We make gluing equipment and sell it through dealers to small optics and electronics workshops. We need a benchtop four-axis dispensing machine for UV glue: three straight movements between needle and work, and one that turns the work. Customers cure the glue under their own lamps.

1. Reach 300 x 300 mm in plan and 100 mm in height; the work must turn without end.
2. Speed 500 mm/s in plan, 300 mm/s in height and 360 degrees a second in rotation.
3. Carry 2 kg at the needle end, 5 kg of work and fixtures on the work side, and 0.5 kg overhung on the turning axis.
4. Return to a taught point within 0.1 mm.
5. Take 30 ml Luer lock syringes, Luer lock tips, and work jigs with 8 mm round shanks.
6. Feed glue at 4 bar from shop air of 6 to 8 bar, through a Euro coupler. No drips between parts.
7. Run from a 230 V socket with a detachable IEC lead, drawing 200 W at most.
8. At an emergency stop or a power cut the needle end must not sink and the glue must shut off. Releasing the stop must start nothing.
9. Fit a bench space 750 mm wide and 800 mm deep, plugs and loose hoses aside, and stand under 700 mm high with its hoses.
10. Weigh no more than 40 kg, so that two people can lift it.
11. The operator teaches and starts it from the front, without a computer.
12. A dealer must be able to change any worn or failed drive part with hand tools, from a small stock of spares.
13. We expect to sell 300 a year, as a middle-priced machine: cost matters, but not before steady beads.

---

**What the speeds and loads ask for**

I allow 2.8 kg for the head, 1.0 kg for its vertical slide and 3.9 kg for the table with its turning unit. With payload the head is 5.8 kg and the table 9.4 kg. A drive force of 60 N gives 60/5.8 = 10 m/s² and 60/9.4 = 6.4 m/s² before friction, so the table reaches 500 mm/s in about 0.078 s. That is brisk enough for short beads.

**Who moves: the needle or the work**

A bridge that travels over fixed work would carry its two columns (2.8 kg) and the loaded head, 8.6 kg before the beam is counted, and would need driving at both sides. I fix the bridge. The head moves along it (X) and up and down (Z), and the table moves fore and aft (Y) with the turning axis (R) on it.

A single post with a free arm would open one side. But a beam held at one end sags about 16 times as much under a load at its tip as the same beam resting on both ends does under that load in the middle. Two columns, 30 x 100 mm, stand outside the base.

The X drive, from the motor's side to the belt anchor, takes 468 mm, which sets a 500 mm beam and base.

**One belt drive, three times**

A screw of 10 mm lead would turn at 3,000 rpm for 500 mm/s, where a stepper has little torque left. A 20-tooth, 3 mm pitch pulley moves 60 mm a turn and needs 500 rpm. A 1.2 N m NEMA 23 motor then pulls up to 1.2/0.00955 = 126 N. A 1.8 degree step is 0.3 mm; divided by 32 in the driver it is 0.0094 mm.

Each belt run is drawn to 125 N, so 250 N bears on the pulley. With the motor's front bearing taken 5 mm behind its flange, an outer bearing carries 250 x 26/39.5 = 165 N of that. It sits in a milled steady over the pulley.

X, Y and Z share motor frame, pulley, idler, fork, clamp and steady; belts, rails and carriages differ. Y has two 12 mm rails and four blocks. With 50 N at the front edge of the work shelf, the front pair of blocks takes 67 N against a rating of 2.84 kN each. X has one 15 mm rail. If all 5.8 kg hung at the needle, 104 mm ahead of the rail, the moment would be 5.9 N m: about 200 N a block across the rail's width, against 4.61 kN. Z has one 12 mm rail. With 30 N at the needle, 56 mm ahead of the belt and spring that carry it, its two blocks, 44 mm apart, take 38 N each fore and aft.

Polyurethane buffers wait 3 mm beyond each end of travel. The end blocks of the Y channel are 11 mm thick, which leaves 1 mm between the rear one and the pulley steady; at 12 mm there would be no gap.

**A slide that must not sink**

The loaded slide weighs 30 N. A tension spring of 0.18 N/mm, stretched 47 mm at the top and 147 mm at the bottom, lifts with 9 to 27 N. That leaves 21 N down at worst, and 17 N up when the slide is bare at the bottom. A spring-applied brake of 0.5 N m on the motor's tail holds 0.5/0.00955 = 52 N at the belt.

**Turning the work**

At 60 rpm R needs no gearbox. A stainless hub sits on the motor's shaft, and a set screw in it doubles as the home flag. With 0.5 kg 140 mm ahead of the motor's flange, the 8 mm shaft sees 0.7 N m, or 14 MPa; its 303 stainless yields at about 240 MPa. The running torque of 0.6 N m would hold that weight 120 mm off the axis.

**Cutting the glue**

Air pressure on the syringe alone cuts off late, because the air above the glue must vent first, and more so as the barrel empties. A needle valve shuts close to the tip. Its 16 mm piston gives 100 N at 5 bar. Its solenoid shuts it without current, and a spring shuts it without air. At rest a second solenoid takes the barrel off pressure and onto a suck-back venturi.

**Stop, and stay stopped**

Reset pulls in a relay that holds itself through the mushroom button. That relay feeds brake and solenoids, and holds in a power relay for the drivers' rail. Pressing the button drops all of them, and releasing it restores none. The board for these relays is still bare in the model.

**Profiles, sheet and bar for 300 a year**

Most long pieces are 6063 extrusions: 300 machines use 360 m of side rail and 180 m of Y channel, enough to bear a die each. Left and right side rails come from one profile turned end for end. Rail seats are milled, since an extruded face is not true enough for a guide.

Floor, console and air box are laser-cut and folded steel, powder coated except round the earth studs. Carriages, end stops and the rotary frame are 6061 milled from bar; casting tools for so many small shapes would not pay back. Most threads in the edges of milled pieces are tapped in jigs. Dowels set columns, beam, table and rotary cheeks, so a rebuilt machine returns to line.

Motors, drivers, controller with pendant, 24 V supply, rails, valve and air fittings are bought.

**Leads, hoses and getting inside**

One drag chain on the beam serves the head; another beside the table serves R, with in-line connectors so that the table unplugs. X and Z leads climb inside the columns. The mains wires to and from the front switch have their own trunking. The filter regulator hangs on the rear panel; the other air controls ride on one tray on the left column, piped on the bench.

Assembly runs from base frame and Y drive to electronics, rotary unit, bridge, head and air box. The two deck plates slide in from the rear near the end, when every lead in the base is plugged. For service the deck keeper and the Y chain's fixed end come off and the decks draw out again.

**Check against the brief**

1. Reach: met as travel, 300 x 300 x 100 mm, and R has no stop. The columns are 507 mm long, so that the needle comes down the full 100 mm to the work shelf; columns 32 mm shorter would leave it 68 mm. Over the hood less height is free, 61 mm. X runs 176 mm left and 124 mm right of the spindle.
2. Speed: not shown. The motors need only 500, 300 and 60 rpm, but 60 N asks for 0.57 N m at 500 rpm, to be checked on their 24 V curve and tested.
3. Payload: met by the sums above for guides, drives and shaft; the R motor's own bearings are to be checked against their rating.
4. Repeat within 0.1 mm: to be tested. At the bottom of Z the tip hangs 284 mm below an X rail whose blocks are 43 mm apart, so play grows 6.6 times sideways, and 19 times fore and aft, over the rail's 15 mm width. That allows 5 µm of play in the blocks; with more, they must be preloaded.
5. Syringe and tip: met. 8 mm shank: not shown, as the holder's bore is drawn at 8 mm without play; it needs 0.03 mm, like the hub's. The barrel is amber, as daylight could cure UV glue in a clear one.
6. Glue at 4 bar: met; a Euro coupler leads to a filter regulator that takes 10 bar and gives 5, and valve and barrel are rated at 7 bar. Drips: to be tested, since some 35 mm of passage below the valve seat is not sucked back.
7. Power: the 24 V loads add to 6.9 A, or 166 W. Near 190 W at the socket with usual losses; to be tested, and the drivers' current cut if it is over 200 W. The C14 inlet takes the IEC lead.
8. Stop: met, once the relay board is drawn, for glue, restart and a slide at rest; missed for a slide on its way down. A loaded slide caught on its way down at 300 mm/s runs on some 5 mm, besides the brake's delay; no brake stops it dead, so whether that may stand is a question for the buyer. X, Y and R coast, and the Z brake cannot hold if its belt breaks. A spring that carries the slide's 30 N at the top and stays under 62 N at the bottom, for the brake to hold a bare slide, would be stretched 94 mm at the top. Of the 136 mm between its posts that leaves 42 mm, where 14 mm coils of that strength take some 85 mm. So the guard has to keep hands from under the needle. The stop is one monitored channel, not a certified safety relay, and the axes have no guard. They need a guard with an interlocked door, and a two-channel safety relay that door and stop button both trip. Teaching with the door open, when a broken belt could drop the needle on a hand, and the coasting time have to be worked out, within the 3.6 kg and the bench space left.
9. Space: met without the guard, about 652 mm wide, 697 mm deep and 662 mm high.
10. Mass: the pieces add up to 36.4 kg. Within 40 kg without the guard, to be weighed. Some 1.5 m² of 2 mm polycarbonate round base and bridge adds 3.6 kg, which makes 40 kg before frame and lock, so with such a guard the machine would be too heavy.
11. Teaching: met without the guard, with a pendant and front buttons. With it, teaching waits for the answer on the open door, and the pendant, which lies across the line of that door, needs another place.
12. Service: met in layout, with one motor frame, one driver type and a shared belt drive; the Z motor adds a brake. Press fits close each belt into its idler fork and hold the outer bearing on its pulley, so dealers must stock these as sets. Drawing the decks needs 600 mm clear behind the machine. The Y motor comes out only with the floor off: its shaft and journal need 37 mm to drop clear, and there are 19 mm under the motor.
13. Volume: the processes suit it. Cost: not costed; to be priced before release.

Two more limits. The work shelf lies 8 mm below the spindle, so work thicker than 16 mm must start beyond it, 37 mm ahead of the holder. And the Y cover is held only at its ends: about 32 N in the middle presses it onto the carriage, so it needs ribs in the 7.5 mm free under its middle.

To be done next, as the model that follows has none of these changes yet:

1. Guard and safety relay: they hold up the release.
2. The buyer's answer on the run-on: holds it up, as the brief lets the needle end sink at no stop.
3. The relay board, the holder's bore and the Y cover's ribs.

design.py (build123d, millimetres) builds the pieces and their assembly, and ends with product, the parts list, where each made piece names the folder of its shop programs. Its other words: bodies: what moves as one, the first standing still; joins: how the copies of a body hold; joints: a tree, each at 0 in the pose drawn; loops: pins that close a linkage; couples: gears, screws, belts and cables; springs: their two ends; cables: drawn only; order: each copy with the way it comes from, and how far; show: about six seconds of the product at work; carries: the load of its use; yearly: how many are made in a year; spec: the ratings, loads, sizes and flows of such a product; drives: what moves each axis; tools: tool points with their payload. Part 1 of 5:

FILE: design.py
"""Benchtop four-axis UV glue dispensing robot: X and Z carry the valve, Y and R carry the work."""

import cmath
import math
from functools import cache
from itertools import accumulate
from types import SimpleNamespace

from build123d import *


UP, DOWN, LEFT, RIGHT, FRONT, BACK = (0, 0, 1), (0, 0, -1), (-1, 0, 0), (1, 0, 0), (0, -1, 0), (0, 1, 0)
SIDES = (-1, 1)

# Metric coarse threads, ISO 273 clearance holes, and seats for ISO 4762 and ISO 10642 heads
PITCH = {3: 0.5, 4: 0.7, 5: 0.8, 6: 1.0}
CLEARANCE = {3: 3.4, 4: 4.5, 5: 5.5, 6: 6.6, 8: 8.5}
COUNTERBORE = {3: 6.5, 4: 8, 5: 9.5, 6: 11}
COUNTERSINK = 2.24  # times the thread
LEAD_IN = 0.5
DRILL_POINT = 0.3  # times the drill, at 118 degrees
CLINCH_HOLE = 4.2  # M3 self-clinching nuts and standoffs

# ISO 2338 dowels: pressed into one piece down to the end of its reamed hole, a slip fit in the other
DOWEL_D, DOWEL_L, DOWEL_IN = 5, 12, 8.5
DOWEL_TIGHT, DOWEL_SLIP, DOWEL_PILOT = DOWEL_D - 0.03, DOWEL_D + 0.03, DOWEL_D - 0.2

# Sheet gauges and bend radii
PANEL_T, BOX_T, THIN_T, DECK_T = 1.52, 1.21, 0.91, 3.04
BEND_R, THIN_R = 1.6, 1.0
POWDER_T = 0.07
PANEL_BEND, BOX_BEND, THIN_BEND = PANEL_T + BEND_R, BOX_T + BEND_R, THIN_T + THIN_R

# Base; y = 0 is the deck's front edge
BASE_W, BASE_L, BASE_H, FOOT_H = 500, 600, 105, 25
BASE_TOP = FOOT_H + BASE_H
DECK_TOP, DECK_GROOVE, DECK_PLAY = BASE_TOP - 2, 5, 0.4
FLOOR_TOP = FOOT_H + PANEL_T
SIDE_W, SIDE_WALLS = 27, (3.5, 3)  # outer and inner wall
T_SLOT_AT, T_SLOT_W, T_SLOT_ROOM = 14, 6, 10
SIDE_PAD, SIDE_PADS = 10, ((10, 31), (57, 81))  # thick bands for threads
SIDE_PORT_X, SIDE_PORT_Z = 6, (15, 62)  # screw ports
LEDGE_W, LEDGE_T, LEDGE_HOLE = 14, 6, 34
LEDGE_X = BASE_W / 2 - LEDGE_HOLE
CROSS_W, CROSS_H, CROSS_L, CROSS_Y = 31.75, 19.05, BASE_W - 2 * SIDE_W, (100, 500)  # their faced ends set the width of the base
CROSS_SCREW_PITCH, CHANNEL_SCREW_PITCH = 18, 38
FLOOR_SCREW_Y = (20, 160, 300, 440, 580)
FLOOR_W, FLOOR_FRONT, FLOOR_LIP, FLOOR_LIP_W = 445, -29.5, 12, 320
FEET = [(s * 198, y) for s in SIDES for y in (45, 555)]
DUCT_Z, DUCT_D = 66, 16  # cable way from the base into each column
VENT_W, VENT_PITCH, FLOOR_VENT_AT = 4, 8, (145, 95)
KEEPER_H, KEEPER_FLANGE, DECK_WAY = 28, 12, 15  # with the keeper off, both decks draw out over the rear panel
KEEPER_SCREWS = [(s * x, BASE_TOP - 22.5) for s in SIDES for x in (70, 205)]

# Console
CONSOLE_FLAT, CONSOLE_NOSE, CONSOLE_SLOPE, NOSE_R = 16, 66, 31, 4
CONSOLE_CHIN, CONSOLE_FACE, CONSOLE_RETURN, CONSOLE_LIP = 53, 50, 20, 12
CONSOLE_RIM, CONSOLE_CHEEK_T = 2, 12
CONSOLE_SCREW_X, CONSOLE_SCREW_Y, CHIN_SCREW_Y = BASE_W / 2 - 6, -38, -57  # from below
CHEEK_SEAT = 20  # metal under the heads of the cheek screws
BUTTON_DOWN, START_X, KEY_X, STOP_X = 27, (-115, 196), (61, 106), 151
BUTTON_HOLE, STOP_HOLE, BUTTON_STROKE, STOP_STROKE = 19.2, 16.2, 1.5, 4
ROCKER_AT, ROCKER_CUT, ROCKER_PIVOT, ROCKER_TILT = (195, 48), (28.5, 22), 1.1, 8
SOCKET_AT, SOCKET_CUT, DSUB_PITCH = (-198, 44), (19, 11), 25  # DE-9
DSUB_POST, DSUB_SHOULDER, DSUB_L = 4.5, 22, 54

# Electrics on the floor and the rear panel
SUPPLY_AT, SUPPLY_HOLES = (140, 420), (150, 50)
DRIVER_X, DRIVER_Y, DRIVER_HOLES = -138, {"R": 90, "Z": 215, "X": 340, "Y": 465}, 112
DRIVER_W, DRIVER_FOOT, PLUG_H = 75.5, 3, 11
CONTROLLER_AT, CONTROLLER_SIZE = (40, 130), (110, 160)
BOARD_AT, BOARD_SIZE, BOARD_T, BOARD_MARGIN, STANDOFF_H = (10, 365), (70, 170), 1.6, 5, 8
BOARD_Z, TERMINAL_PITCH = FOOT_H + STANDOFF_H, 5.08
TERMINALS = {"supply": (25, -56), "controller": (25, -24), "fan": (25, -8), "stop": (25, 8), "reset": (25, 24), "signals": (0, 75),
             "R": (-25, -56), "Z": (-25, -40), "X": (-25, -24), "Y": (-25, -8), "valves": (-25, 28), "brake": (-25, 52)}
FILTER_AT, FILTER_HOLES, FILTER_FOOT = (160, 200), 56, 1
FLOOR_EARTHS = {"inlet": (140, 565), "bond": (80, 565), "supply": (112, 266)}
EARTH_LUGS = {"inlet": (0, -90), "bond": (0, -90, 180), "supply": (0, -90, 180)}  # the ways that the lugs on one stud point
EARTH_LAND, EARTH_WASHER_T = 12, 0.5  # round each stud both faces are masked from the coat, and a serrated washer bites into the metal
TRUNKING_W, TRUNKING_H, TRUNKING_L, TRUNKING_BRANCH = 12, 16, 495, 125  # it shuts the mains wires off from the 24 V ones
TRUNKING_AT = (BASE_W / 2 - SIDE_W - TRUNKING_W / 2, 25, 46)
REAR_EARTH_AT, CONSOLE_EARTH_AT, DECK_EARTH_Y, CROSS_EARTH_X, LUG_T = (90, 87), (146, -38), 594, 125, 0.8
INLET_AT, INLET_CUT, INLET_SCREWS = (180, 80), (27.5, 32), [(s * 20, 0) for s in SIDES]  # IEC 60320 C14
FAN_AT, FAN_HOLES, FAN_BORE, FAN_FLANGE = (-120, 70), 50, 57, 4
GLAND_AT, GLAND_HOLE, GROMMET_HOLE = (-185, 85), 12.4, 22  # the grommets of hood and motor cover pass a lead with its plug
AIR_SET_AT, AIR_SET_FOOT, AIR_SET_S, AIR_SET_OUT, AIR_SET_THREAD = (-30, 72), 2, 25, 17, 18  # the filter regulator
AIR_SET_HOLES = [(s * 19, 14) for s in SIDES]
AIR_SET_SCREWS = [(AIR_SET_AT[0] + x, AIR_SET_AT[1] + z) for x, z in AIR_SET_HOLES]

# Bridge
COLUMN_W, COLUMN_D, COLUMN_FRONT, BRIDGE_TOP = 30, 100, 385, 532
COLUMN_X, COLUMN_Y, COLUMN_L = (BASE_W + COLUMN_W) / 2, COLUMN_FRONT + COLUMN_D / 2, BRIDGE_TOP - FOOT_H
COLUMN_WALL, COLUMN_END_WALL, COLUMN_GROOVE = 3.5, 6, 40  # walls
COLUMN_BOLTS = [(s * 30, z) for s in SIDES for z in (25, 75)]
COLUMN_DOWELS = ((-16, 25), (16, 75))
COLUMN_CAP_SCREWS = [(9, s * 46) for s in SIDES]
BEAM_H, BEAM_FRONT, BEAM_WALL = 90, 396, 3
BEAM_PORTS, BEAM_DOWELS = ((-47, -5), (-47, -36), (30.5, 5)), ((-47, 10.5), (30.5, 18))
BEAM_DUCT, BEAM_OUTLET = (462, 477), (-226, 450)  # cable ways
BEAM_WINDOW, MOTOR_CAP, MOTOR_CAP_T, MOTOR_CAP_RECESS, MOTOR_CAP_HOLES = 60, (84, 68), 6, 4, (74, 40)
COVER_T, COVER_GAP = 2.5, 1
X_COVER_H, X_COVER_Z, X_COVER_SCREWS = 72, 485, (553, 27)

# NEMA 23 stepper
MOTOR_S, MOTOR_L, MOTOR_HOLES, MOTOR_PILOT, MOTOR_FLANGE, MOTOR_REAR = 56.4, 56, 47.14, 38.1, 5, 14
SHAFT_D, SHAFT_L, SHAFT_FLAT, SHAFT_FLAT_L = 8, 21, 3.5, 15
PILOT_BORE = MOTOR_PILOT + 0.1
# The Z motor's brake is shut by springs: 0.5 N m, 52 N at the belt, against 21 N of a fully loaded slide
BRAKE_D, BRAKE_L, BRAKE_PLUG = 46, 25, 18.5

# Miniature profile rails
RAIL_12 = SimpleNamespace(w=12, h=8, waist=10, pitch=25, top=13, gap=3, block_w=27, block_l=34.7, steel=21.7, holes=(15, 20), deep=3.5)
RAIL_15 = SimpleNamespace(w=15, h=10, waist=12.6, pitch=40, top=16, gap=4, block_w=32, block_l=42.1, steel=26.7, holes=(20, 25), deep=4)
RAIL_SINK, SEAT_T, SEAT_STOCK = 4.5, 6, 0.8

# The belt drive that X, Y and Z share. Its origin is the motor's flange; x runs to the idler, z along the shaft
DRIVE_FLOOR, BELT_Z, CARRIAGE_Z, CARRIAGE_T = 6, 21, 37, 8
TROUGH, TROUGH_WALL = 27, 3  # half the room beside the belt
BELT_PITCH, BELT_W, BELT_BACK, BELT_LAND, BELT_TOOTH, PULLEY_TEETH = 3, 15, 0.8, 0.38, 1.15, 20  # HTD 3M
BELT_R = PULLEY_TEETH * BELT_PITCH / (2 * math.pi)
PULLEY_FLANGE, PULLEY_RIM, PULLEY_FACE, PULLEY_HUB, PULLEY_SCREW_Z = 23, 1.2, 16.4, 16, 8.1
PULLEY_TOP = BELT_Z + PULLEY_FACE / 2 + PULLEY_RIM
IDLER_L, AXLE_D, AXLE_L = 19, 4, 30
BEARING_BORE, BEARING_D, BEARING_W, BEARING_RING = 6, 13, 5, 8.2  # 686
IDLER_BORE, IDLER_SHOULDER, IDLER_LEAD_IN = BEARING_D - 0.01, 11.8, 0.3  # the bearings are pressed in up to the shoulder
RING_SEAT, RING_SHOULDER = BEARING_BORE + 0.005, 7.8  # what is pressed into an inner ring (k5), and what that stops on
SPACER_BORE, SPACER_T, SPACER_SPIGOT = AXLE_D + 0.1, 1, 4.5
SLEEVE_D, SLEEVE_BORE, SLEEVE_L = IDLER_SHOULDER - 0.3, AXLE_D + 0.5, IDLER_L - 2 * BEARING_W  # the idler's bore keeps it in line for the axle
JOURNAL_PLUG, JOURNAL_COLLAR, JOURNAL_COLLAR_T, JOURNAL_BEARING_Z = SHAFT_D + 0.03, 10, 0.8, CARRIAGE_Z - BEARING_W  # u6 in the pulley's H7 bore
STEADY_W, STEADY_H, STEADY_ARM, STEADY_NOSE, STEADY_FOOT = 24, CARRIAGE_Z - DRIVE_FLOOR, 5.5, 10, (-28.5, -18.5)
STEADY_BORE, STEADY_SINK, STEADY_SCREWS = BEARING_D + 0.01, 6.5, [(sum(STEADY_FOOT) / 2, s * 6.5) for s in SIDES]
FORK_W, FORK_CHEEK, FORK_GAP, FORK_TONGUE, FORK_BACK, FORK_SLOT = 14, 4.4, 21.2, 26, (14, 24), 18
FORK_SLACK, FORK_TAKE_UP, AXLE_PRESS = 2, 4, 0.03  # each run of the belt is drawn to 125 N, the motor's peak pull, so none goes slack
ANCHOR_AT, ANCHOR_SIZE, ANCHOR_HOLES = 33, (10, 24, 20), 15
JAW_L, JAW_H, JAW_BACK, JAW_GROOVE = 24.5, 30, 3, (2, 1.3)
JAW_FACE, JAW_SEAT, JAW_PLAY, JAW_RELIEF = BELT_LAND - BELT_R, 1.5, 0.1, 4.8  # its top stands in a pocket of the carriage
DATUM_W, DATUM_H = 3, 1.5  # the rib that squares a carriage on its blocks
JAW_SCREWS, CLAMP_SCREWS = [(s * 8, -3) for s in SIDES], [BELT_Z + s * 10 for s in SIDES]
BELT_PLATE_T, BELT_PLATE_H = 1.9, 28
SWITCH_Y, SWITCH_HOLES, SWITCH_FOOT, LEAD_HOLE, LEAD_PLUG_L = 19, 20, 2.5, 7, 5
FLAG_L, FLAG_H, FLAG_FOOT, FLAG_SCREWS = 20, 19, 9.5, [(s * 5.5, 13.6) for s in SIDES]
BUFFER_D, BUFFER_H, BUFFER_Z, OVERRUN = 11, 11, 16, 3
BUFFER_PLATE, BUFFER_STUD = 1, 6  # the buffer is solid polyurethane, bonded to a steel plate with an M3 stud
END_STOP, END_STOP_FOOT, END_STOP_T, END_STOP_SCREW = (16, 12, 21), 10, 5.5, 11


def linear_axis(motor, along, shaft, idler, home, travel, rail, rails, blocks, plate, jaw, flag, lead, stops=SIDES):
    """Lays out one axis from its motor's place, the carriage's home and its signed travel along x."""
    reach = blocks / 2 + rail.block_l / 2 + OVERRUN
    low, high = min(home, home + travel) - reach, max(home, home + travel) + reach
    length, middle = math.floor(high - low - 1), (low + high) / 2
    count = (length - 10) // rail.pitch + 1
    stop_x, stop_y = (abs(travel) + plate) / 2 + OVERRUN + BUFFER_H, rails[-1] + math.copysign((rail.w - END_STOP[1]) / 2, rails[-1])
    return SimpleNamespace(
        at=Plane(motor, x_dir=along, z_dir=shaft).location, motor=motor, along=along, shaft=shaft, idler=idler, home=home, travel=travel,
        rail=rail, rails=rails, jaw=jaw, flag=flag, lead=lead, seat=CARRIAGE_Z - rail.top, length=length, middle=middle,
        blocks=[(s * blocks / 2, y) for y in rails for s in SIDES],
        rail_holes=[middle + (k - (count - 1) / 2) * rail.pitch for k in range(count)],
        stops=[Pos(middle + s * stop_x, stop_y, CARRIAGE_Z - rail.top) * Rot(Z=90 - s * 90) for s in stops],
        teeth=2 * idler // BELT_PITCH + PULLEY_TEETH)


X_TRAVEL, Y_TRAVEL, Z_TRAVEL = 300, 300, 100
CARRIAGE_L, SADDLE_L = 86, 160
HEAD_X, SADDLE_Y, SLIDE_Z = -176, 128, 509  # the carriages' middles at home
HEAD_BACK, HEAD_MID = 378, 11  # the Z body's rear face, and its middle beside the belt
X_MOTOR, Y_MOTOR, Z_MOTOR = (194, 431, 477), (0, 558, 102), (HEAD_X - HEAD_MID, HEAD_BACK, 595)
X_AXIS = linear_axis(X_MOTOR, LEFT, FRONT, 402, X_MOTOR[0] - HEAD_X, -X_TRAVEL, RAIL_15, (-34.5,), 43, CARRIAGE_L, jaw=-25, flag=-25, lead=315)
Y_AXIS = linear_axis(Y_MOTOR, FRONT, UP, 501, Y_MOTOR[1] - SADDLE_Y, -Y_TRAVEL, RAIL_12, (-35, 35), 106, SADDLE_L, jaw=-1, flag=0, lead=400)
Z_AXIS = linear_axis(Z_MOTOR, DOWN, FRONT, 201, Z_MOTOR[2] - SLIDE_Z, Z_TRAVEL, RAIL_12, (34,), 44, CARRIAGE_L, jaw=-29, flag=20, lead=33, stops=(-1,))
AXES = {"X": X_AXIS, "Y": Y_AXIS, "Z": Z_AXIS}

# Y channel, cover and table
Y_W, Y_TOP, Y_WALL_TOP, Y_LIP = 106, 157, 137, 4
Y_L = BASE_L - 2 * PANEL_T
Y_BEAD = (7, 8.5)  # the cover's edges
Y_COVER_SCREWS, Y_BLOCK_SCREWS = [(s * 49.5, 152) for s in SIDES], [(s * 40.5, 135) for s in SIDES]
END_BLOCK, END_BLOCK_STEP, END_BLOCK_HOLES = (91, 11, 20), 1, 68  # the rear one stands 1 mm clear of the pulley steady
END_BLOCK_Z = Y_MOTOR[2] + Y_AXIS.seat + SEAT_STOCK
END_BLOCK_Y = (PANEL_T + END_BLOCK[1] / 2, BASE_L - PANEL_T - END_BLOCK[1] / 2)
SADDLE_W, SADDLE_LEG = 129, 9.5
TABLE_W, TABLE_FRONT, TABLE_BACK, TABLE_Z, TABLE_T = 132, 46, 280, 160, 10
TABLE_TOP, TABLE_HOLES = TABLE_Z + TABLE_T, (120, 104)
TABLE_DOWELS = [(s * TABLE_HOLES[0] / 2, -s * 25) for s in SIDES]  # in the saddle's legs
RISER_W, RISER_T, RISER_H, RISER_Y, RISER_HOLES = 108, 10, 51, 63, 64
SHELF_W, SHELF_D, SHELF_T, SHELF_Y, SHELF_SCREW_X = 134, 35, 7, 57.5, (-46, -18, 18, 46)

# Rotary unit
SPINDLE_Z, FACE_Y, FACE_W, FACE_T, FACE_ABOVE, FACE_BELOW = 236, 147, 86, 10, 30, 37
FACE_SCREW_Z, FACE_DOWEL_Z, CHEEK_DOWEL_Y = (-26, 14), (-16, 23), 166
CHEEK_T, CHEEK_FRONT, CHEEK_BACK, CHEEK_TOE, CHEEK_SCREW_Y = 12, 116, 205, 53, (130, 190)
CHEEK_X, CHEEK_H = (FACE_W + CHEEK_T) / 2, SPINDLE_Z + FACE_ABOVE - TABLE_TOP
HOOD_FRONT, HOOD_SCREWS, HOOD_GROMMET_AT = 158, ((170, 15), (196, 80)), (240, 44)  # screws and cable bush
HUB_BACK, HUB_STEPS = 145, ((16, 16), (24, 5), (12, 25), (8, 10))  # diameter and length of each step
HUB_BORE_L = HUB_BACK - (FACE_Y + FACE_T - SHAFT_L)  # its floor stops on the shaft's end, which centres the flag in its sensor
HUB_BORE, HUB_SCREW, HUB_FLAT, HUB_FLAT_L = SHAFT_D + 0.03, 4.8, 3.4, 9
HOLDER_W, HOLDER_S, HOLDER_BORE, HOLDER_SCREW, HOLDER_THREAD = 54, 22, 8, 5, 12
HOLDER_BACK = HUB_BACK - sum(length for _, length in HUB_STEPS[:-1])
R_SWITCH_X, R_SWITCH_HOLES = -33, 13

# Head
HEAD_W, HEAD_TOP, HEAD_BOTTOM, HEAD_WALL, HEAD_BEAD, CAP_T = 88, 633, 344, 3, 6.5, 8
HEAD_DEEP = CARRIAGE_Z - 1
HEAD_PORTS = [(-26, 3), (29, 3)] + [(s * (HEAD_W - HEAD_BEAD) / 2, HEAD_DEEP - HEAD_BEAD / 2) for s in SIDES]  # cap screws
HEAD_BOLTS = [(x, z) for x in (-30, 9) for z in (441, 533)]  # to the X carriage
X_LEG, Z_LEG, Z_CARRIAGE_W = 10, 11, 97
CAP_BUFFER_AT = (24, -Z_AXIS.seat - BUFFER_Z)  # the bottom cap is the lower end stop
COVER_Z = CARRIAGE_Z + CARRIAGE_T + COVER_GAP
Z_COVER_W, Z_COVER_HOLES = 72, 28
Z_LEG_H = CARRIAGE_T + COVER_T + 3
SLIDE_W, SLIDE_H, SLIDE_T, SLIDE_ABOVE, SLIDE_HOLES = 100, 184, 8, 45, (86, 32)
SLIDE_BACK = HEAD_BACK - CARRIAGE_Z - Z_LEG_H
SLIDE_FRONT = SLIDE_BACK - SLIDE_T
MOTOR_BOX_D, MOTOR_BOX_H, MOTOR_BOX_SCREWS, MOTOR_BOX_GROMMET = 60, 76, (12, 46), (26, -46)
POST_D, POST_L, POST_EYE, POST_Y, POST_X = 6, 18.5, 15.5, -22, (-17, 39)  # on the body and on the carriage
SPRING_D, SPRING_WIRE, SPRING_COILS, SPRING_FREE = 14, 1.2, 54, 89  # 9 to 27 N against the 10 N of slide, valve and syringe
SPRING_L = Z_AXIS.home + POST_X[1] - POST_X[0] - POST_D
TUBE_CLIP_AT, CLIP_EYES, CLIP_Z, CLIP_FOOT = (-17, 14), (-14, -27), 9, 2  # its screw on the top cap, and its eyes from there
UNION_D, UNION_L = 10, 30

# Valve and syringe
VALVE_Z, VALVE_S, BRACKET_W, BRACKET_T, BRACKET_LIP = 370, 18, 23, 9.5, 2  # at the bottom of Z the tip meets the work shelf
VALVE_Y = SLIDE_FRONT - BRACKET_T - VALVE_S / 2
VALVE_SCREWS, VALVE_PORTS, VALVE_INLET, VALVE_LIFT = ((-5.6, 31), (5.6, 18)), (47, 69), 8, 1.5
BRACKET_Z, BRACKET_SEAT = 3, VALVE_S + 0.04
BRACKET_SCREWS, BRACKET_SINK = [(-x, z) for x, z in VALVE_SCREWS], 3.5  # behind the valve
BRACKET_DOWELS, SLIDE_DOWEL_IN = ((0, 9), (0, 24.5)), SLIDE_T - 1.5
CYLINDER_D, CYLINDER_Z, PORT_FACE, ELBOW_Z, ELBOW_L = 22, (38, 74), 13, 7, 13
PISTON_D, PISTON_Z, NEEDLE_D, PACKING_D, PACKING_Z = 16, (53, 61), 2, 6, (36, 42)
SEAT_THREAD, BODY_THREAD, CAP_THREAD, SPIGOT_L = 8, 12, 18, 4
THROAT_D, THROAT_Z, NEEDLE_TIP, NEEDLE_TAPER = 1, -7.4, 0.4, 0.8  # the needle's cone shuts on the throat's edge
G_EIGHTH, LUER_D, TIP_L = 9.73, 4, 42
SYRINGE_AHEAD, SYRINGE_LEAN, SYRINGE_D, SYRINGE_BORE, SYRINGE_L, SYRINGE_TIP = 38, 8, 25.4, 22.6, 118.5, 8  # 30 ml, Luer lock

# Air box; its own origin is the lower middle of its face
BOX_W, BOX_D, BOX_H, BOX_FRONT, BOX_SEAM = 89, 105, 200, 380, 1
BOX_X, BOX_Z = -(BASE_W / 2 + COLUMN_W + BOX_SEAM + BOX_W / 2), BRIDGE_TOP - BOX_H
BOX_PLATE_X, BOX_TAB = BOX_W / 2 + BOX_SEAM, 14
GAUGE_Z, VENTURI_Z, REGULATOR_Z = 154, 99, 45
GAUGE_D, VENTURI_D, REGULATOR_D, BULKHEAD_D = 38, 10, 30, 12  # the necks in the panel
DIAL_D, SOLENOID_PLUG_L = 35, 32
BOX_TOP_FITTINGS = {"red": (-14, 70), "blue": (20, 82), "clear": (-28, 88), "silencer": (-20, 46), "shut-off": (18, 52)}
BOX_BOTTOM_FITTINGS = {"socket": (-6, 16), "air": (20, 75)}
BOX_SCREWS = [(BOX_PLATE_X - 9, y) for y in (14, 94)]
BOX_BOLTS = [(y, z) for y in (30, 80) for z in (30, 165)]  # to the column
SOLENOID_AT, FEED_VALVE_AT = (-15, 105), (30, 135)  # on the tray's back and on its left wall
SOLENOID_T, SOLENOID_SCREWS, SOLENOID_THREAD = 18, [(s * 17, 0) for s in SIDES], 6
SOCKET_PINS = [(a * 2, b * 2) for a in SIDES for b in SIDES]

# Drag chains
LINK_PITCH, LINK_H, LINK_W, LINK_WALL, LINK_BAR, LINK_PIN, LINK_SWING = 18, 16, 26, 3, 2, 5, 36
CHAIN_END_L, CHAIN_END_SCREWS, COMB_L, COMB_Y, COMB_Z = 33, (15, 25), 6, 5.7, (-6.8, -4.6)  # the leads are tied to the comb
X_CHAIN = SimpleNamespace(name="X", fixed=(-172, 456, BRIDGE_TOP + LINK_H / 2), along=RIGHT, end=(32, 86), links=33, lying=13, bend=8, sense=1, on="head")
Y_CHAIN = SimpleNamespace(name="Y", fixed=(-96, 528, DECK_TOP + LINK_H / 2), along=FRONT, end=(363, 62), links=30, lying=13, bend=5.5, sense=-1, on="table")
CHAINS = (X_CHAIN, Y_CHAIN)
Y_OUTLET = (-40, 575)  # the R leads leave the base through the Y channel, clear of the deck
X_BRACKET_X, X_BRACKET_D, X_BRACKET_SCREWS = (1, 28), 32, (7, 22)  # beside the head's middle
Y_BRACKET_X, Y_BRACKET_Y, Y_BRACKET_ARM, Y_BRACKET_SCREWS = (-120, -83), (174, 294), (246, 270), (252, 264)
Y_BRACKET_T, Y_BRACKET_R = 3.04, 3.2
Y_BRACKET_TOP = Y_CHAIN.fixed[2] + Y_CHAIN.end[1] - LINK_H / 2
CONNECTOR_D, CONNECTOR_L, CONNECTORS = 18, 40, ((-111, 234), (-92, 234))
FERRITE_L, FERRITE_AT, TIE_Y = 26, (CONNECTORS[0][0], 279), (220, 244)

# Teach pendant, lying on the deck and the console
PENDANT_AT, PENDANT_TURN, PENDANT_H, PENDANT_WALL = (-174, 51), 4, 28, 2.5
PENDANT_HALF = ((41, -95, 14), (42, -2, 30), (58, 24, 16), (58, 84, 14), (44, 95, 14))  # x, y, corner radius
SCREEN_SIZE, SCREEN_Y, KEYPAD_SIZE, KEYPAD_Y = (88, 46), 57, (66, 108), -29
KEY_SIZE, KEY_PITCH = (12, 8.5), (15, 12.8)
PENDANT_SOCKET_X, PENDANT_USB_X, PENDANT_SOCKET_Z = -12, 18, 14


# Features that the pieces share. A hole goes in along -z of its place.

def facing(way, points):
    return [Plane(point, z_dir=way).location for point in points]


def square(pitch_x, pitch_y, x=0, y=0):
    return [(x + a * pitch_x / 2, y + b * pitch_y / 2) for a in SIDES for b in SIDES]


def patch(u0, u1, v0, v1, radius=0, mode=Mode.ADD):
    with Locations(((u0 + u1) / 2, (v0 + v1) / 2)):
        if radius:
            RectangleRounded(abs(u1 - u0), abs(v1 - v0), radius, mode=mode)
        else:
            Rectangle(abs(u1 - u0), abs(v1 - v0), mode=mode)


def discs(points, d, mode=Mode.ADD):
    with Locations(*points):
        Circle(d / 2, mode=mode)


def block(x0, x1, y0, y1, z0, z1, mode=Mode.ADD):
    with Locations(((x0 + x1) / 2, (y0 + y1) / 2, (z0 + z1) / 2)):
        Box(abs(x1 - x0), abs(y1 - y0), abs(z1 - z0), mode=mode)


def rod(d, z0, z1, mode=Mode.ADD):
    with Locations((0, 0, (z0 + z1) / 2)):
        Cylinder(d / 2, abs(z1 - z0), mode=mode)


def taper(d0, d1, z0, z1, mode=Mode.ADD):
    with Locations((0, 0, (z0 + z1) / 2)):
        Cone(d0 / 2, d1 / 2, z1 - z0, mode=mode)


def drilled(places, d, depth):
    with Locations(*places):
        rod(d, -depth, 0, Mode.SUBTRACT)


def chamfered(places, d, depth, mouth):
    with Locations(*places):
        rod(d, -depth, 0, Mode.SUBTRACT)
        taper(d, mouth, (d - mouth) / 2, 0, Mode.SUBTRACT)


def bored(places, d, depth):
    chamfered(places, d, depth, d + 2 * LEAD_IN)


def tapped(places, m, depth, blind=False):
    drilled(places, m, depth)
    if blind:
        drilled(places, m - PITCH[m], depth + 3 * PITCH[m])


def doweled(places, d, depth, blind=True):
    bored(places, d, depth)
    if blind:
        drilled(places, DOWEL_PILOT, depth + 3)


def dowel_seats(places, depth=DOWEL_IN):
    doweled(places, DOWEL_TIGHT, depth)


def edge_seats(places):
    """Reamed in a jig, down to the drill's point."""
    bored(places, DOWEL_TIGHT, DOWEL_IN)
    with Locations(*places):
        taper(0, DOWEL_TIGHT, -DOWEL_IN - DRILL_POINT * DOWEL_PILOT, -DOWEL_IN, Mode.SUBTRACT)


def dowel_sockets(places, through=0):
    doweled(places, DOWEL_SLIP, through or DOWEL_L - DOWEL_IN + 0.5, blind=not through)


def counterbored(places, m, sink, depth):
    drilled(places, CLEARANCE[m], depth)
    drilled(places, COUNTERBORE[m], sink)


def countersunk(places, m, depth):
    chamfered(places, CLEARANCE[m], depth, COUNTERSINK * m)


def rounded(corners):
    """A polygon of (u, v, corner radius)."""
    with BuildSketch() as outline:
        Polygon(*[corner[:2] for corner in corners], align=None)
        for u, v, radius in corners:
            if radius:
                fillet(outline.vertices().sort_by_distance((u, v, 0))[0], radius)
    return outline.sketch


def beside(line, t):
    """The line that runs t to the left of this one."""
    ways = [(Vector(*b) - Vector(*a)).normalized() for a, b in zip(line, line[1:])]
    normals = [Vector(-way.Y, way.X) for way in ways]
    mitres = [(a + b) / (1 + a.dot(b)) for a, b in zip(normals[:1] + normals, normals + normals[-1:])]
    return [(u + t * mitre.X, v + t * mitre.Y) for (u, v), mitre in zip(line, mitres)]


def folded(line, t, *radii):
    """The section of a folded sheet that lies to the left of the line; one inside radius, or one for each bend."""
    radii = radii * (len(line) - 2) if len(radii) == 1 else radii
    left = [(b[0] - a[0]) * (c[1] - b[1]) > (b[1] - a[1]) * (c[0] - b[0]) for a, b, c in zip(line, line[1:], line[2:])]
    near = [0, *(r + t * turn for r, turn in zip(radii, left)), 0]
    far = [0, *(r + t * (not turn) for r, turn in zip(radii, left)), 0]
    return rounded([(*p, r) for p, r in zip(line, near)] + [(*p, r) for p, r in zip(beside(line, t), far)][::-1])


def along_x(section, x0, x1, mode=Mode.ADD):
    extrude(Plane.YZ.offset(x0) * section, x1 - x0, dir=RIGHT, mode=mode)


def along_y(section, y0, y1, mode=Mode.ADD):
    extrude(Plane.XZ.offset(-y0) * section, y1 - y0, dir=BACK, mode=mode)


def along_z(section, z0, z1, mode=Mode.ADD):
    extrude(Plane.XY.offset(z0) * section, z1 - z0, dir=UP, mode=mode)


def board_holes(size, at=(0, 0)):
    return square(size[0] - 2 * BOARD_MARGIN, size[1] - 2 * BOARD_MARGIN, *at)


# Base

def side_rail_section(side):
    inward, (outer, inner) = -side, SIDE_WALLS
    deck, cross = DECK_TOP - FOOT_H, Y_MOTOR[2] - CROSS_H - FOOT_H
    with BuildSketch() as section:
        patch(0, inward * SIDE_W, 0, BASE_H)
        fillet(section.vertices().filter_by(lambda v: abs(v.X) < 1), 1.5)
        patch(inward * outer, inward * (SIDE_W - inner), 3, BASE_H - 10, 2, Mode.SUBTRACT)
        for low, high in SIDE_PADS:
            patch(inward, inward * SIDE_PAD, low, high, 2)
        for low in (PANEL_T, cross - LEDGE_T):  # ledges for the floor and the cross members
            patch(inward * SIDE_W, inward * (SIDE_W + LEDGE_W), low, low + LEDGE_T)
        patch(inward * (SIDE_W - DECK_GROOVE), inward * SIDE_W, deck - DECK_T, deck + DECK_PLAY, mode=Mode.SUBTRACT)
        with Locations((inward * T_SLOT_AT, BASE_H)):
            patch(-T_SLOT_W / 2, T_SLOT_W / 2, -3, 0, mode=Mode.SUBTRACT)
            patch(-T_SLOT_ROOM / 2, T_SLOT_ROOM / 2, -7, -2.5, mode=Mode.SUBTRACT)
        discs([(inward * SIDE_PORT_X, z) for z in SIDE_PORT_Z], 4 - PITCH[4], Mode.SUBTRACT)
    return section.sketch


def side_rail(side):
    """Origin: the front lower corner of the outer face."""
    inward, cross = -side, Y_MOTOR[2] - CROSS_H - FOOT_H
    with BuildPart() as rail:
        along_y(side_rail_section(side), 0, BASE_L)
        for way, y in ((FRONT, 0), (BACK, BASE_L)):
            tapped(facing(way, [(inward * SIDE_PORT_X, y, z) for z in SIDE_PORT_Z]), 4, 12)
        tapped(facing((side, 0, 0), [(0, COLUMN_Y + y, z) for y, z in COLUMN_BOLTS]), 6, SIDE_PAD)
        dowel_seats(facing((side, 0, 0), [(0, COLUMN_Y + y, z) for y, z in COLUMN_DOWELS]))
        drilled(facing((side, 0, 0), [(0, COLUMN_Y, DUCT_Z - FOOT_H)]), DUCT_D, SIDE_W)
        tapped(facing(DOWN, [(inward * LEDGE_HOLE, y, PANEL_T) for y in FLOOR_SCREW_Y]), 4, LEDGE_T)
        tapped(facing(UP, [(inward * LEDGE_HOLE, y + s * CROSS_SCREW_PITCH / 2, cross) for y in CROSS_Y for s in SIDES]), 5, LEDGE_T)
    return rail.part


def make_side_rail_left():
    return side_rail(-1)


def make_side_rail_right():
    return side_rail(1)


def make_cross_member():
    with BuildPart() as bar:
        block(-CROSS_L / 2, CROSS_L / 2, -CROSS_W / 2, CROSS_W / 2, -CROSS_H, 0)
        drilled(facing(UP, square(2 * LEDGE_X, CROSS_SCREW_PITCH)), CLEARANCE[5], CROSS_H)
        tapped(facing(UP, [(s * CHANNEL_SCREW_PITCH / 2, 0) for s in SIDES]), 5, 11, blind=True)
        tapped(facing(UP, [(CROSS_EARTH_X, 0)]), 4, 9, blind=True)
    return bar.part


DECK_W = BASE_W / 2 - SIDE_W + DECK_GROOVE - Y_W / 2 - 2 * DECK_PLAY
DECK_X = Y_W / 2 + DECK_PLAY + DECK_W / 2


def make_deck_right():
    """Origin: the middle of the upper front edge."""
    with BuildPart() as deck:
        with BuildSketch():
            patch(-DECK_W / 2, DECK_W / 2, DECK_PLAY, BASE_L + PANEL_T - DECK_PLAY, 1)
            discs([(0, DECK_EARTH_Y)], CLEARANCE[4], Mode.SUBTRACT)  # earth stud under the deck keeper's flange
        extrude(amount=-DECK_T)
    return deck.part


def make_deck_left():
    x, y, _ = Y_CHAIN.fixed
    with BuildPart() as deck:
        add(make_deck_right())
        tapped(facing(UP, [(x + DECK_X, y + step) for step in CHAIN_END_SCREWS]), 3, DECK_T)
    return deck.part


DRIVER_SCREWS = [(DRIVER_X, y + s * DRIVER_HOLES / 2) for y in DRIVER_Y.values() for s in SIDES]
FILTER_SCREWS = [(FILTER_AT[0] + s * FILTER_HOLES / 2, FILTER_AT[1]) for s in SIDES]
SUPPLY_SCREWS = square(*SUPPLY_HOLES[::-1], *SUPPLY_AT)
FLOOR_SCREWS = [(s * LEDGE_X, y) for s in SIDES for y in FLOOR_SCREW_Y]
STANDOFFS = board_holes(CONTROLLER_SIZE, CONTROLLER_AT) + board_holes(BOARD_SIZE, BOARD_AT)


def make_floor():
    back, ear = BASE_L - 0.5, BASE_W / 2 - CONSOLE_CHEEK_T - 0.5
    with BuildPart() as floor:
        along_x(folded([(FLOOR_FRONT, FLOOR_LIP), (FLOOR_FRONT, 0), (back, 0), (back, FLOOR_LIP)], PANEL_T, BEND_R), -FLOOR_LIP_W / 2, FLOOR_LIP_W / 2)
        with BuildSketch():
            patch(-FLOOR_W / 2, FLOOR_W / 2, FLOOR_FRONT + 4, back - 4)
            patch(-ear, ear, FLOOR_FRONT + 4, -0.5)
        extrude(amount=PANEL_T)
        with BuildSketch():
            discs(FLOOR_SCREWS + SUPPLY_SCREWS + list(FLOOR_EARTHS.values()), CLEARANCE[4])
            discs(FEET, CLEARANCE[8])
            discs(STANDOFFS + DRIVER_SCREWS + FILTER_SCREWS, CLINCH_HOLE)
            with Locations(FLOOR_VENT_AT), GridLocations(VENT_PITCH, 50, 8, 2):
                SlotOverall(42, VENT_W, rotation=90)
        extrude(amount=PANEL_T, mode=Mode.SUBTRACT)
    return floor.part


SIDE_PORTS = [(s * (BASE_W / 2 - SIDE_PORT_X), FOOT_H + z) for s in SIDES for z in SIDE_PORT_Z]


def make_rear_panel():
    """Origin: the middle of the base's upper rear edge."""
    with BuildPart() as panel:
        with BuildSketch(Plane.XZ):
            patch(-BASE_W / 2, BASE_W / 2, -BASE_H, 0, 1)
            for s in SIDES:
                patch(s * Y_W / 2, s * (DECK_X + DECK_W / 2 + DECK_PLAY), -DECK_WAY, DECK_WAY, 2, Mode.SUBTRACT)
        extrude(amount=-PANEL_T)
        with BuildSketch(Plane.XZ):
            with Locations((0, -BASE_TOP)):
                discs(SIDE_PORTS + square(FAN_HOLES, FAN_HOLES, *FAN_AT) + [REAR_EARTH_AT], CLEARANCE[4])
                discs(KEEPER_SCREWS + AIR_SET_SCREWS, CLINCH_HOLE)
                discs([GLAND_AT], GLAND_HOLE)
                with Locations(INLET_AT):
                    RectangleRounded(*INLET_CUT, 1)
                    discs(INLET_SCREWS, CLEARANCE[3])
                for k in range(-3, 4):
                    with Locations((FAN_AT[0], FAN_AT[1] + k * VENT_PITCH)):
                        SlotOverall(round(2 * math.sqrt((FAN_BORE / 2) ** 2 - (k * VENT_PITCH) ** 2)), VENT_W + 1)
        extrude(amount=-PANEL_T, mode=Mode.SUBTRACT)
    return panel.part


def make_deck_keeper():
    """Origin: as the rear panel's."""
    back = 2 * PANEL_T
    with BuildPart() as keeper:
        along_x(folded([(back, -KEEPER_H), (back, PANEL_BEND), (-KEEPER_FLANGE, PANEL_BEND)], PANEL_T, BEND_R), -BASE_W / 2, BASE_W / 2)
        block(-Y_W / 2 - 0.5, Y_W / 2 + 0.5, -KEEPER_FLANGE, back, -0.5, PANEL_BEND, Mode.SUBTRACT)
        drilled(facing(BACK, [(x, back, z - BASE_TOP) for x, z in KEEPER_SCREWS]), CLEARANCE[3], PANEL_T)
    return keeper.part


NOSE_DROP = (CONSOLE_NOSE - CONSOLE_FLAT) * math.tan(math.radians(CONSOLE_SLOPE))
CONSOLE_LINE = [(0, 0), (-CONSOLE_FLAT, 0), (-CONSOLE_NOSE, -NOSE_DROP), (-CONSOLE_NOSE, -CONSOLE_CHIN), (-CONSOLE_FACE, -CONSOLE_CHIN), (-CONSOLE_FACE, -BASE_H)]


def on_slope(x):
    return Location((x, -CONSOLE_FLAT, 0), (CONSOLE_SLOPE, 0, 0)) * Pos(0, -BUTTON_DOWN, 0)


def make_console():
    """Origin: the middle of the base's upper front edge."""
    half, lip = BASE_W / 2 - CONSOLE_RIM - 0.2, BASE_W / 2 - CONSOLE_CHEEK_T - 1
    line = [(0, -CONSOLE_LIP), *CONSOLE_LINE, (CONSOLE_RETURN - CONSOLE_FACE, -BASE_H)]
    with BuildPart() as console:
        along_x(folded(line, PANEL_T, BEND_R, BEND_R, NOSE_R, BEND_R, BEND_R, BEND_R), -half, half)
        for s in SIDES:  # the lip lies between the cheeks
            block(s * lip, s * half, -PANEL_BEND - 0.8, 0, -CONSOLE_LIP, 0, Mode.SUBTRACT)
        drilled([on_slope(x) for x in START_X + KEY_X], BUTTON_HOLE, PANEL_T)
        drilled([on_slope(STOP_X)], STOP_HOLE, PANEL_T)
        for y, z in ((CONSOLE_SCREW_Y, -BASE_H), (CHIN_SCREW_Y, -CONSOLE_CHIN)):
            drilled(facing(DOWN, [(s * CONSOLE_SCREW_X, y, z) for s in SIDES]), CLEARANCE[3], PANEL_T)
        drilled(facing(DOWN, [(*CONSOLE_EARTH_AT, -BASE_H)]), CLEARANCE[4], PANEL_T)
        with BuildSketch(Plane.XZ.offset(CONSOLE_FACE)):
            with Locations((0, -BASE_TOP)):
                with Locations(ROCKER_AT):
                    Rectangle(*ROCKER_CUT)
                with Locations(SOCKET_AT):
                    RectangleRounded(SOCKET_CUT[0] - 0.6, SOCKET_CUT[1], 2)
                    discs([(s * DSUB_PITCH / 2, 0) for s in SIDES], 3.2)
        extrude(amount=-PANEL_T, mode=Mode.SUBTRACT)
    return console.part


def console_cheek(side):
    """Origin: the upper rear corner of the outer face. Its rim covers the end of the console."""
    line = [*CONSOLE_LINE, (0, -BASE_H)]
    rim = rounded([(*p, r) for p, r in zip(line, (0, PANEL_BEND, NOSE_R + PANEL_T, PANEL_BEND, 3, PANEL_BEND, 0))])
    core = rounded([(*p, r) for p, r in zip(beside(line, PANEL_T), (0, 2, NOSE_R + 0.5, 2, 3, 2, 0))])
    with BuildPart() as cheek:
        along_x(rim, *sorted((0, -side * CONSOLE_RIM)))
        along_x(core, *sorted((0, -side * CONSOLE_CHEEK_T)))
        counterbored(facing(FRONT, [(-side * SIDE_PORT_X, -CONSOLE_NOSE, z - BASE_H) for z in SIDE_PORT_Z]), 4, CONSOLE_NOSE - CHEEK_SEAT, CONSOLE_NOSE)
        tapped(facing(DOWN, [(side * (CONSOLE_SCREW_X - BASE_W / 2), CONSOLE_SCREW_Y, PANEL_T - BASE_H)]), 3, 5.5, blind=True)
        tapped(facing(DOWN, [(side * (CONSOLE_SCREW_X - BASE_W / 2), CHIN_SCREW_Y, PANEL_T - CONSOLE_CHIN)]), 3, 5.5)
    return cheek.part


def make_console_cheek_left():
    return console_cheek(-1)


def make_console_cheek_right():
    return console_cheek(1)


# The belt drive of X, Y and Z

def seat_span(axis, y, overrun=0):
    """The milled seat of one rail: open toward the belt, with a shoulder at its outer edge."""
    return sorted((math.copysign(TROUGH - overrun, y), y + math.copysign(axis.rail.w / 2, y)))


def rail_shelf(axis, y, edge):
    inner, top = math.copysign(TROUGH, y), axis.seat + SEAT_STOCK
    patch(inner, edge, axis.seat - SEAT_T, top)
    patch(inner, inner + math.copysign(TROUGH_WALL, y), 0, top)


def drive_features(axis, x0, x1):
    """Rail seats and the holes for motor, steady, rails, end stops, tensioner and home switch."""
    for y in axis.rails:
        block(x0, x1, *seat_span(axis, y), axis.seat, axis.seat + SEAT_STOCK, Mode.SUBTRACT)
    tapped(facing(UP, [(x, y, axis.seat) for y in axis.rails for x in axis.rail_holes]), 3, SEAT_T)
    tapped([stop * Pos(X=END_STOP_SCREW) for stop in axis.stops], 5, SEAT_T)
    bored(facing(DOWN, [(0, 0)]), PILOT_BORE, DRIVE_FLOOR)
    tensioner = [(axis.idler - FORK_SLOT, 0)] + [(axis.idler + ANCHOR_AT, s * ANCHOR_HOLES / 2) for s in SIDES]
    tapped(facing(DOWN, square(MOTOR_HOLES, MOTOR_HOLES) + STEADY_SCREWS + tensioner), 4, DRIVE_FLOOR)
    tapped(facing(DOWN, [(axis.home + axis.flag + s * SWITCH_HOLES / 2, SWITCH_Y) for s in SIDES]), 3, DRIVE_FLOOR)
    drilled(facing(DOWN, [(axis.lead, SWITCH_Y)]), LEAD_HOLE, DRIVE_FLOOR)


def block_screws(axis):
    return [p for x, y in axis.blocks for p in square(*axis.rail.holes, x, y)]


def datum_span(axis):
    side = axis.rails[0] + axis.rail.block_w / 2
    return side, side + DATUM_W


def carriage(axis, length, y0, y1, leg, height):
    """A U whose legs pass round the cover. Origin: on its underside, over the belt's middle line."""
    with BuildPart() as plate:
        block(-length / 2, length / 2, y0, y1, 0, height)
        block(-length / 2, length / 2, y0 + leg, y1 - leg, CARRIAGE_T, height, Mode.SUBTRACT)
        with BuildSketch():
            with Locations((axis.jaw, (JAW_FACE + JAW_BACK) / 2)):
                along, across = JAW_L + 2 * JAW_PLAY, JAW_BACK - JAW_FACE + 2 * JAW_PLAY
                Rectangle(along, across)
                with GridLocations(along - JAW_RELIEF, 0, 2, 1):
                    SlotCenterToCenter(across, JAW_RELIEF, rotation=90)
        extrude(amount=JAW_SEAT, mode=Mode.SUBTRACT)
        screws = block_screws(axis) + [(axis.jaw + x, y) for x, y in JAW_SCREWS]
        counterbored(facing(UP, [(*p, CARRIAGE_T) for p in screws]), 3, 3, CARRIAGE_T)
        tapped(facing(DOWN, [(axis.flag + x, y) for x, y in FLAG_SCREWS]), 3, CARRIAGE_T)
    return plate.part


def make_idler_fork():
    """Origin: the idler's axis, on the floor of the trough."""
    top, (back, end) = FORK_GAP + 2 * FORK_CHEEK, FORK_BACK
    side = rounded([(-FORK_TONGUE, 0, 0), (end, 0, 0), (end, top, 1), (-7, top, 1), (-7, top - FORK_CHEEK, 1),
                    (back, top - FORK_CHEEK, 3.5), (back, FORK_CHEEK, 3.5), (-FORK_TONGUE, FORK_CHEEK, 1)])
    with BuildPart() as fork:
        along_y(side, -FORK_W / 2, FORK_W / 2)
        bored(facing(UP, [(0, 0, top)]), AXLE_D - AXLE_PRESS, top)  # the pin is pressed in
        tapped(facing(RIGHT, [(end, 0, BELT_Z - DRIVE_FLOOR)]), 4, end - back)
        with BuildSketch():
            with Locations(((FORK_SLACK - FORK_TAKE_UP) / 2 - FORK_SLOT, 0)):
                SlotCenterToCenter(FORK_SLACK + FORK_TAKE_UP, CLEARANCE[4])
        extrude(amount=FORK_CHEEK, mode=Mode.SUBTRACT)
    return fork.part


def make_end_stop():
    """Origin: on the rail's seat, under the face that carries the buffer. The seat's shoulder keeps it from turning."""
    length, width, height = END_STOP
    with BuildPart() as stop:
        block(0, length, -width / 2, width / 2, 0, height)
        block(END_STOP_T, length, -width / 2, width / 2, END_STOP_FOOT, height, Mode.SUBTRACT)
        drilled(facing(UP, [(END_STOP_SCREW, 0, END_STOP_FOOT)]), CLEARANCE[5], END_STOP_FOOT)
        tapped(facing(LEFT, [(0, 0, BUFFER_Z)]), 3, END_STOP_T)
    return stop.part


def make_tension_anchor():
    length, width, height = ANCHOR_SIZE
    with BuildPart() as anchor:
        block(-length / 2, length / 2, -width / 2, width / 2, 0, height)
        drilled(facing(UP, [(0, s * ANCHOR_HOLES / 2, height) for s in SIDES]), CLEARANCE[4], height)
        drilled(facing(RIGHT, [(length / 2, 0, BELT_Z - DRIVE_FLOOR)]), CLEARANCE[4], length)
    return anchor.part


def make_idler_sleeve():
    with BuildPart() as sleeve:
        rod(SLEEVE_D, 0, SLEEVE_L)
        chamfer(sleeve.edges().filter_by(GeomType.CIRCLE), (SLEEVE_D - RING_SHOULDER) / 2)  # it touches the inner rings only
        rod(SLEEVE_BORE, 0, SLEEVE_L, Mode.SUBTRACT)
    return sleeve.part


def make_idler_spacer():
    """Its spigot is pressed into the bearing, where it is captive."""
    with BuildPart() as spacer:
        rod(RING_SEAT, -SPACER_SPIGOT, 0)
        chamfer(spacer.edges().sort_by(Axis.Z)[0], IDLER_LEAD_IN)
        rod(RING_SHOULDER, 0, SPACER_T)
        rod(SPACER_BORE, -SPACER_SPIGOT, SPACER_T, Mode.SUBTRACT)
    return spacer.part


def make_pulley_journal():
    """Origin: on the pulley's top. It carries the outer bearing; its plug meets the motor shaft's end, which sets the pulley's height."""
    shoulder = JOURNAL_BEARING_Z - PULLEY_TOP
    with BuildPart() as journal:
        rod(JOURNAL_PLUG, SHAFT_L - PULLEY_TOP, 0)
        rod(JOURNAL_COLLAR, 0, JOURNAL_COLLAR_T)
        rod(RING_SHOULDER, 0, shoulder)
        rod(RING_SEAT, 0, shoulder + BEARING_W)
        ends = journal.edges().filter_by(GeomType.CIRCLE).sort_by(Axis.Z)
        chamfer([ends[0], ends[-1]], IDLER_LEAD_IN)
    return journal.part

def make_pulley_steady():
    """Origin: the motor's axis, on the floor of the trough. It takes two thirds of the belt's pull off the motor's shaft."""
    (back, front), under = STEADY_FOOT, STEADY_H - STEADY_ARM
    side = rounded([(back, 0, 0), (front, 0, 0), (front, under, 5), (STEADY_NOSE, under, 1), (STEADY_NOSE, STEADY_H, 1), (back, STEADY_H, 0)])
    with BuildPart() as steady:
        along_y(side, -STEADY_W / 2, STEADY_W / 2)
        bored(facing(DOWN, [(0, 0, under)]), STEADY_BORE, STEADY_ARM)  # the bearing floats along this bore, and centres the steady before it is screwed down
        counterbored(facing(UP, [(*p, STEADY_H) for p in STEADY_SCREWS]), 4, STEADY_SINK, STEADY_H)
    return steady.part


JAW_GROOVES = [(k + 0.5) * BELT_PITCH for k in range(-4, 4)]


def make_belt_jaw():
    """Origin: level with the carriage's underside, over the belt's middle line."""
    width, depth = JAW_GROOVE
    with BuildPart() as jaw:
        block(-JAW_L / 2, JAW_L / 2, JAW_FACE, JAW_BACK, -JAW_H, JAW_SEAT)
        chamfer(jaw.edges().filter_by(Axis.Y).group_by(Axis.Z)[-1], LEAD_IN)
        with Locations(*[(x, JAW_FACE, 0) for x in JAW_GROOVES]):
            block(-width / 2, width / 2, 0, depth, -JAW_H, JAW_SEAT, Mode.SUBTRACT)
        tapped(facing(UP, [(*p, JAW_SEAT) for p in JAW_SCREWS]), 3, 8, blind=True)
        tapped(facing(BACK, [(0, JAW_BACK, z - CARRIAGE_Z) for z in CLAMP_SCREWS]), 3, JAW_BACK - JAW_FACE)
    return jaw.part


def make_belt_plate():
    with BuildPart() as plate:
        with BuildSketch():
            RectangleRounded(JAW_L, BELT_PLATE_H, 2)
            discs([(0, z - BELT_Z) for z in CLAMP_SCREWS], CLEARANCE[3], Mode.SUBTRACT)
        extrude(amount=BELT_PLATE_T)
    return plate.part


def make_home_flag():
    """Origin: on the face that meets the carriage, over the blade."""
    with BuildPart() as flag:
        along_x(folded([(THIN_T / 2, -FLAG_H), (THIN_T / 2, 0), (THIN_T / 2 - FLAG_FOOT, 0)], THIN_T, THIN_R), -FLAG_L / 2, FLAG_L / 2)
        drilled(facing(UP, [(x, y - SWITCH_Y) for x, y in FLAG_SCREWS]), CLEARANCE[3], THIN_T)
    return flag.part


# Y axis

Y_SPAN = (Y_MOTOR[1] - BASE_L + PANEL_T, Y_MOTOR[1] - PANEL_T)


def y_channel_section():
    half, deck = Y_W / 2, DECK_TOP - Y_MOTOR[2]
    with BuildSketch() as section:
        patch(0, half, 0, DRIVE_FLOOR)
        patch(half - TROUGH_WALL, half, 0, Y_WALL_TOP - Y_MOTOR[2])
        rail_shelf(Y_AXIS, Y_AXIS.rails[1], half)
        patch(half, half + Y_LIP + 2, deck - DECK_T - 3, deck - DECK_T)  # the groove for the deck plate
        patch(half, half + Y_LIP, deck + DECK_PLAY, BASE_TOP - Y_MOTOR[2])
        mirror(about=Plane.YZ)
    return section.sketch


def make_y_channel():
    with BuildPart() as channel:
        along_x(y_channel_section(), *Y_SPAN)
        drive_features(Y_AXIS, *Y_SPAN)
        countersunk(facing(UP, [(Y_MOTOR[1] - y, s * CHANNEL_SCREW_PITCH / 2, DRIVE_FLOOR) for y in CROSS_Y for s in SIDES]), 5, DRIVE_FLOOR)
        tapped(facing(UP, [(Y_MOTOR[1] - y, s * END_BLOCK_HOLES / 2, Y_AXIS.seat) for y in END_BLOCK_Y for s in SIDES]), 4, SEAT_T)
        drilled(facing(DOWN, [(Y_MOTOR[1] - Y_OUTLET[1], Y_OUTLET[0])]), DUCT_D, Y_AXIS.seat + SEAT_STOCK)
    return channel.part


def make_y_end_block():
    width, thick, height = END_BLOCK
    seat = seat_span(Y_AXIS, Y_AXIS.rails[1])[1] - 0.2
    with BuildPart() as end:
        block(-width / 2, width / 2, -thick / 2, thick / 2, END_BLOCK_STEP, height)
        block(-seat, seat, -thick / 2, thick / 2, -SEAT_STOCK, END_BLOCK_STEP)  # stands between the rail seats' shoulders
        drilled(facing(UP, [(s * END_BLOCK_HOLES / 2, 0, height) for s in SIDES]), CLEARANCE[4], height + SEAT_STOCK)
        tapped(facing(FRONT, [(x, -thick / 2, z - END_BLOCK_Z) for x, z in Y_BLOCK_SCREWS]), 4, thick)
    return end.part


def y_cover_section():
    with BuildSketch() as section:
        patch(-Y_W / 2, Y_W / 2, -Y_BEAD[1], 0, 1)
        patch(Y_BEAD[0] - Y_W / 2, Y_W / 2 - Y_BEAD[0], -2 * Y_BEAD[1], -COVER_T, 3, Mode.SUBTRACT)
    return section.sketch


def make_y_cover():
    with BuildPart() as cover:
        along_y(y_cover_section(), 0, Y_L)
        for way, y in ((FRONT, 0), (BACK, Y_L)):
            tapped(facing(way, [(x, y, z - Y_TOP) for x, z in Y_COVER_SCREWS]), 3, 8, blind=True)
    return cover.part


def make_y_end_plate():
    with BuildPart() as plate:
        with BuildSketch():
            patch(-Y_W / 2, Y_W / 2, 0, Y_TOP - BASE_TOP, 1)
            with Locations((0, -BASE_TOP)):
                discs(Y_COVER_SCREWS, CLEARANCE[3], Mode.SUBTRACT)
                discs(Y_BLOCK_SCREWS, CLEARANCE[4], Mode.SUBTRACT)
        extrude(amount=-PANEL_T)
    return plate.part


def make_y_saddle():
    height = TABLE_Z - Y_MOTOR[2] - CARRIAGE_Z
    with BuildPart() as saddle:
        add(carriage(Y_AXIS, SADDLE_L, -SADDLE_W / 2, SADDLE_W / 2, SADDLE_LEG, height))
        block(-SADDLE_L / 2, SADDLE_L / 2, *datum_span(Y_AXIS), -DATUM_H, 0)
        tapped(facing(UP, [(*p, height) for p in square(*TABLE_HOLES[::-1])]), 4, 11, blind=True)
        dowel_seats(facing(UP, [(-y, x, height) for x, y in TABLE_DOWELS]))
    return saddle.part


UNDER_TABLE = [(s * CHEEK_X, y) for s in SIDES for y in CHEEK_SCREW_Y] + [(s * RISER_HOLES / 2, RISER_Y) for s in SIDES]


def make_table():
    """Origin: on its underside, over the saddle's middle."""
    with BuildPart() as table:
        with BuildSketch():
            patch(-TABLE_W / 2, TABLE_W / 2, TABLE_FRONT - SADDLE_Y, TABLE_BACK - SADDLE_Y, 3)
        extrude(amount=TABLE_T)
        counterbored(facing(UP, [(*p, TABLE_T) for p in square(*TABLE_HOLES)]), 4, 4, TABLE_T)
        counterbored(facing(DOWN, [(x, y - SADDLE_Y) for x, y in UNDER_TABLE]), 5, 5.5, TABLE_T)
        dowel_sockets(facing(DOWN, TABLE_DOWELS) + facing(UP, [(s * CHEEK_X, CHEEK_DOWEL_Y - SADDLE_Y, TABLE_T) for s in SIDES]))
        tapped(facing(LEFT, [(-TABLE_W / 2, y - SADDLE_Y, TABLE_T / 2) for y in Y_BRACKET_SCREWS]), 4, 8.5, blind=True)
    return table.part


def make_riser():
    with BuildPart() as riser:
        block(-RISER_W / 2, RISER_W / 2, -RISER_T / 2, RISER_T / 2, 0, RISER_H)
        tapped(facing(DOWN, [(s * RISER_HOLES / 2, 0) for s in SIDES]), 5, 13, blind=True)
        tapped(facing(UP, [(x, 0, RISER_H) for x in SHELF_SCREW_X]), 3, 7, blind=True)
    return riser.part


def make_shelf():
    with BuildPart() as shelf:
        with BuildSketch():
            RectangleRounded(SHELF_W, SHELF_D, 3)
        extrude(amount=SHELF_T)
        countersunk(facing(UP, [(x, RISER_Y - SHELF_Y, SHELF_T) for x in SHELF_SCREW_X]), 3, SHELF_T)
    return shelf.part


def make_y_chain_bracket():
    """Origin: on its top, at the table's left face, abreast of the saddle's middle."""
    x0, x1 = (x + TABLE_W / 2 for x in Y_BRACKET_X)
    foot, pin = TABLE_Z - Y_BRACKET_TOP, Y_CHAIN.fixed[1] - Y_CHAIN.end[0] - SADDLE_Y
    with BuildPart() as bracket:
        along_y(folded([(0, foot), (0, 0), (x1, 0)], Y_BRACKET_T, Y_BRACKET_R), *(y - SADDLE_Y for y in Y_BRACKET_ARM))
        with BuildSketch():
            patch(x0, x1, *(y - SADDLE_Y for y in Y_BRACKET_Y), 3)
            patch(x0 - 3, Y_CHAIN.fixed[0] + (TABLE_W - LINK_W) / 2, pin, pin + CHAIN_END_L + 5, 2, Mode.SUBTRACT)
        extrude(amount=-Y_BRACKET_T)
        drilled(facing(RIGHT, [(0, y - SADDLE_Y, foot + TABLE_T / 2) for y in Y_BRACKET_SCREWS]), CLEARANCE[4], Y_BRACKET_T)
        tapped(facing(UP, [(Y_CHAIN.fixed[0] + TABLE_W / 2, pin + step) for step in CHAIN_END_SCREWS]), 3, Y_BRACKET_T)
    return bracket.part
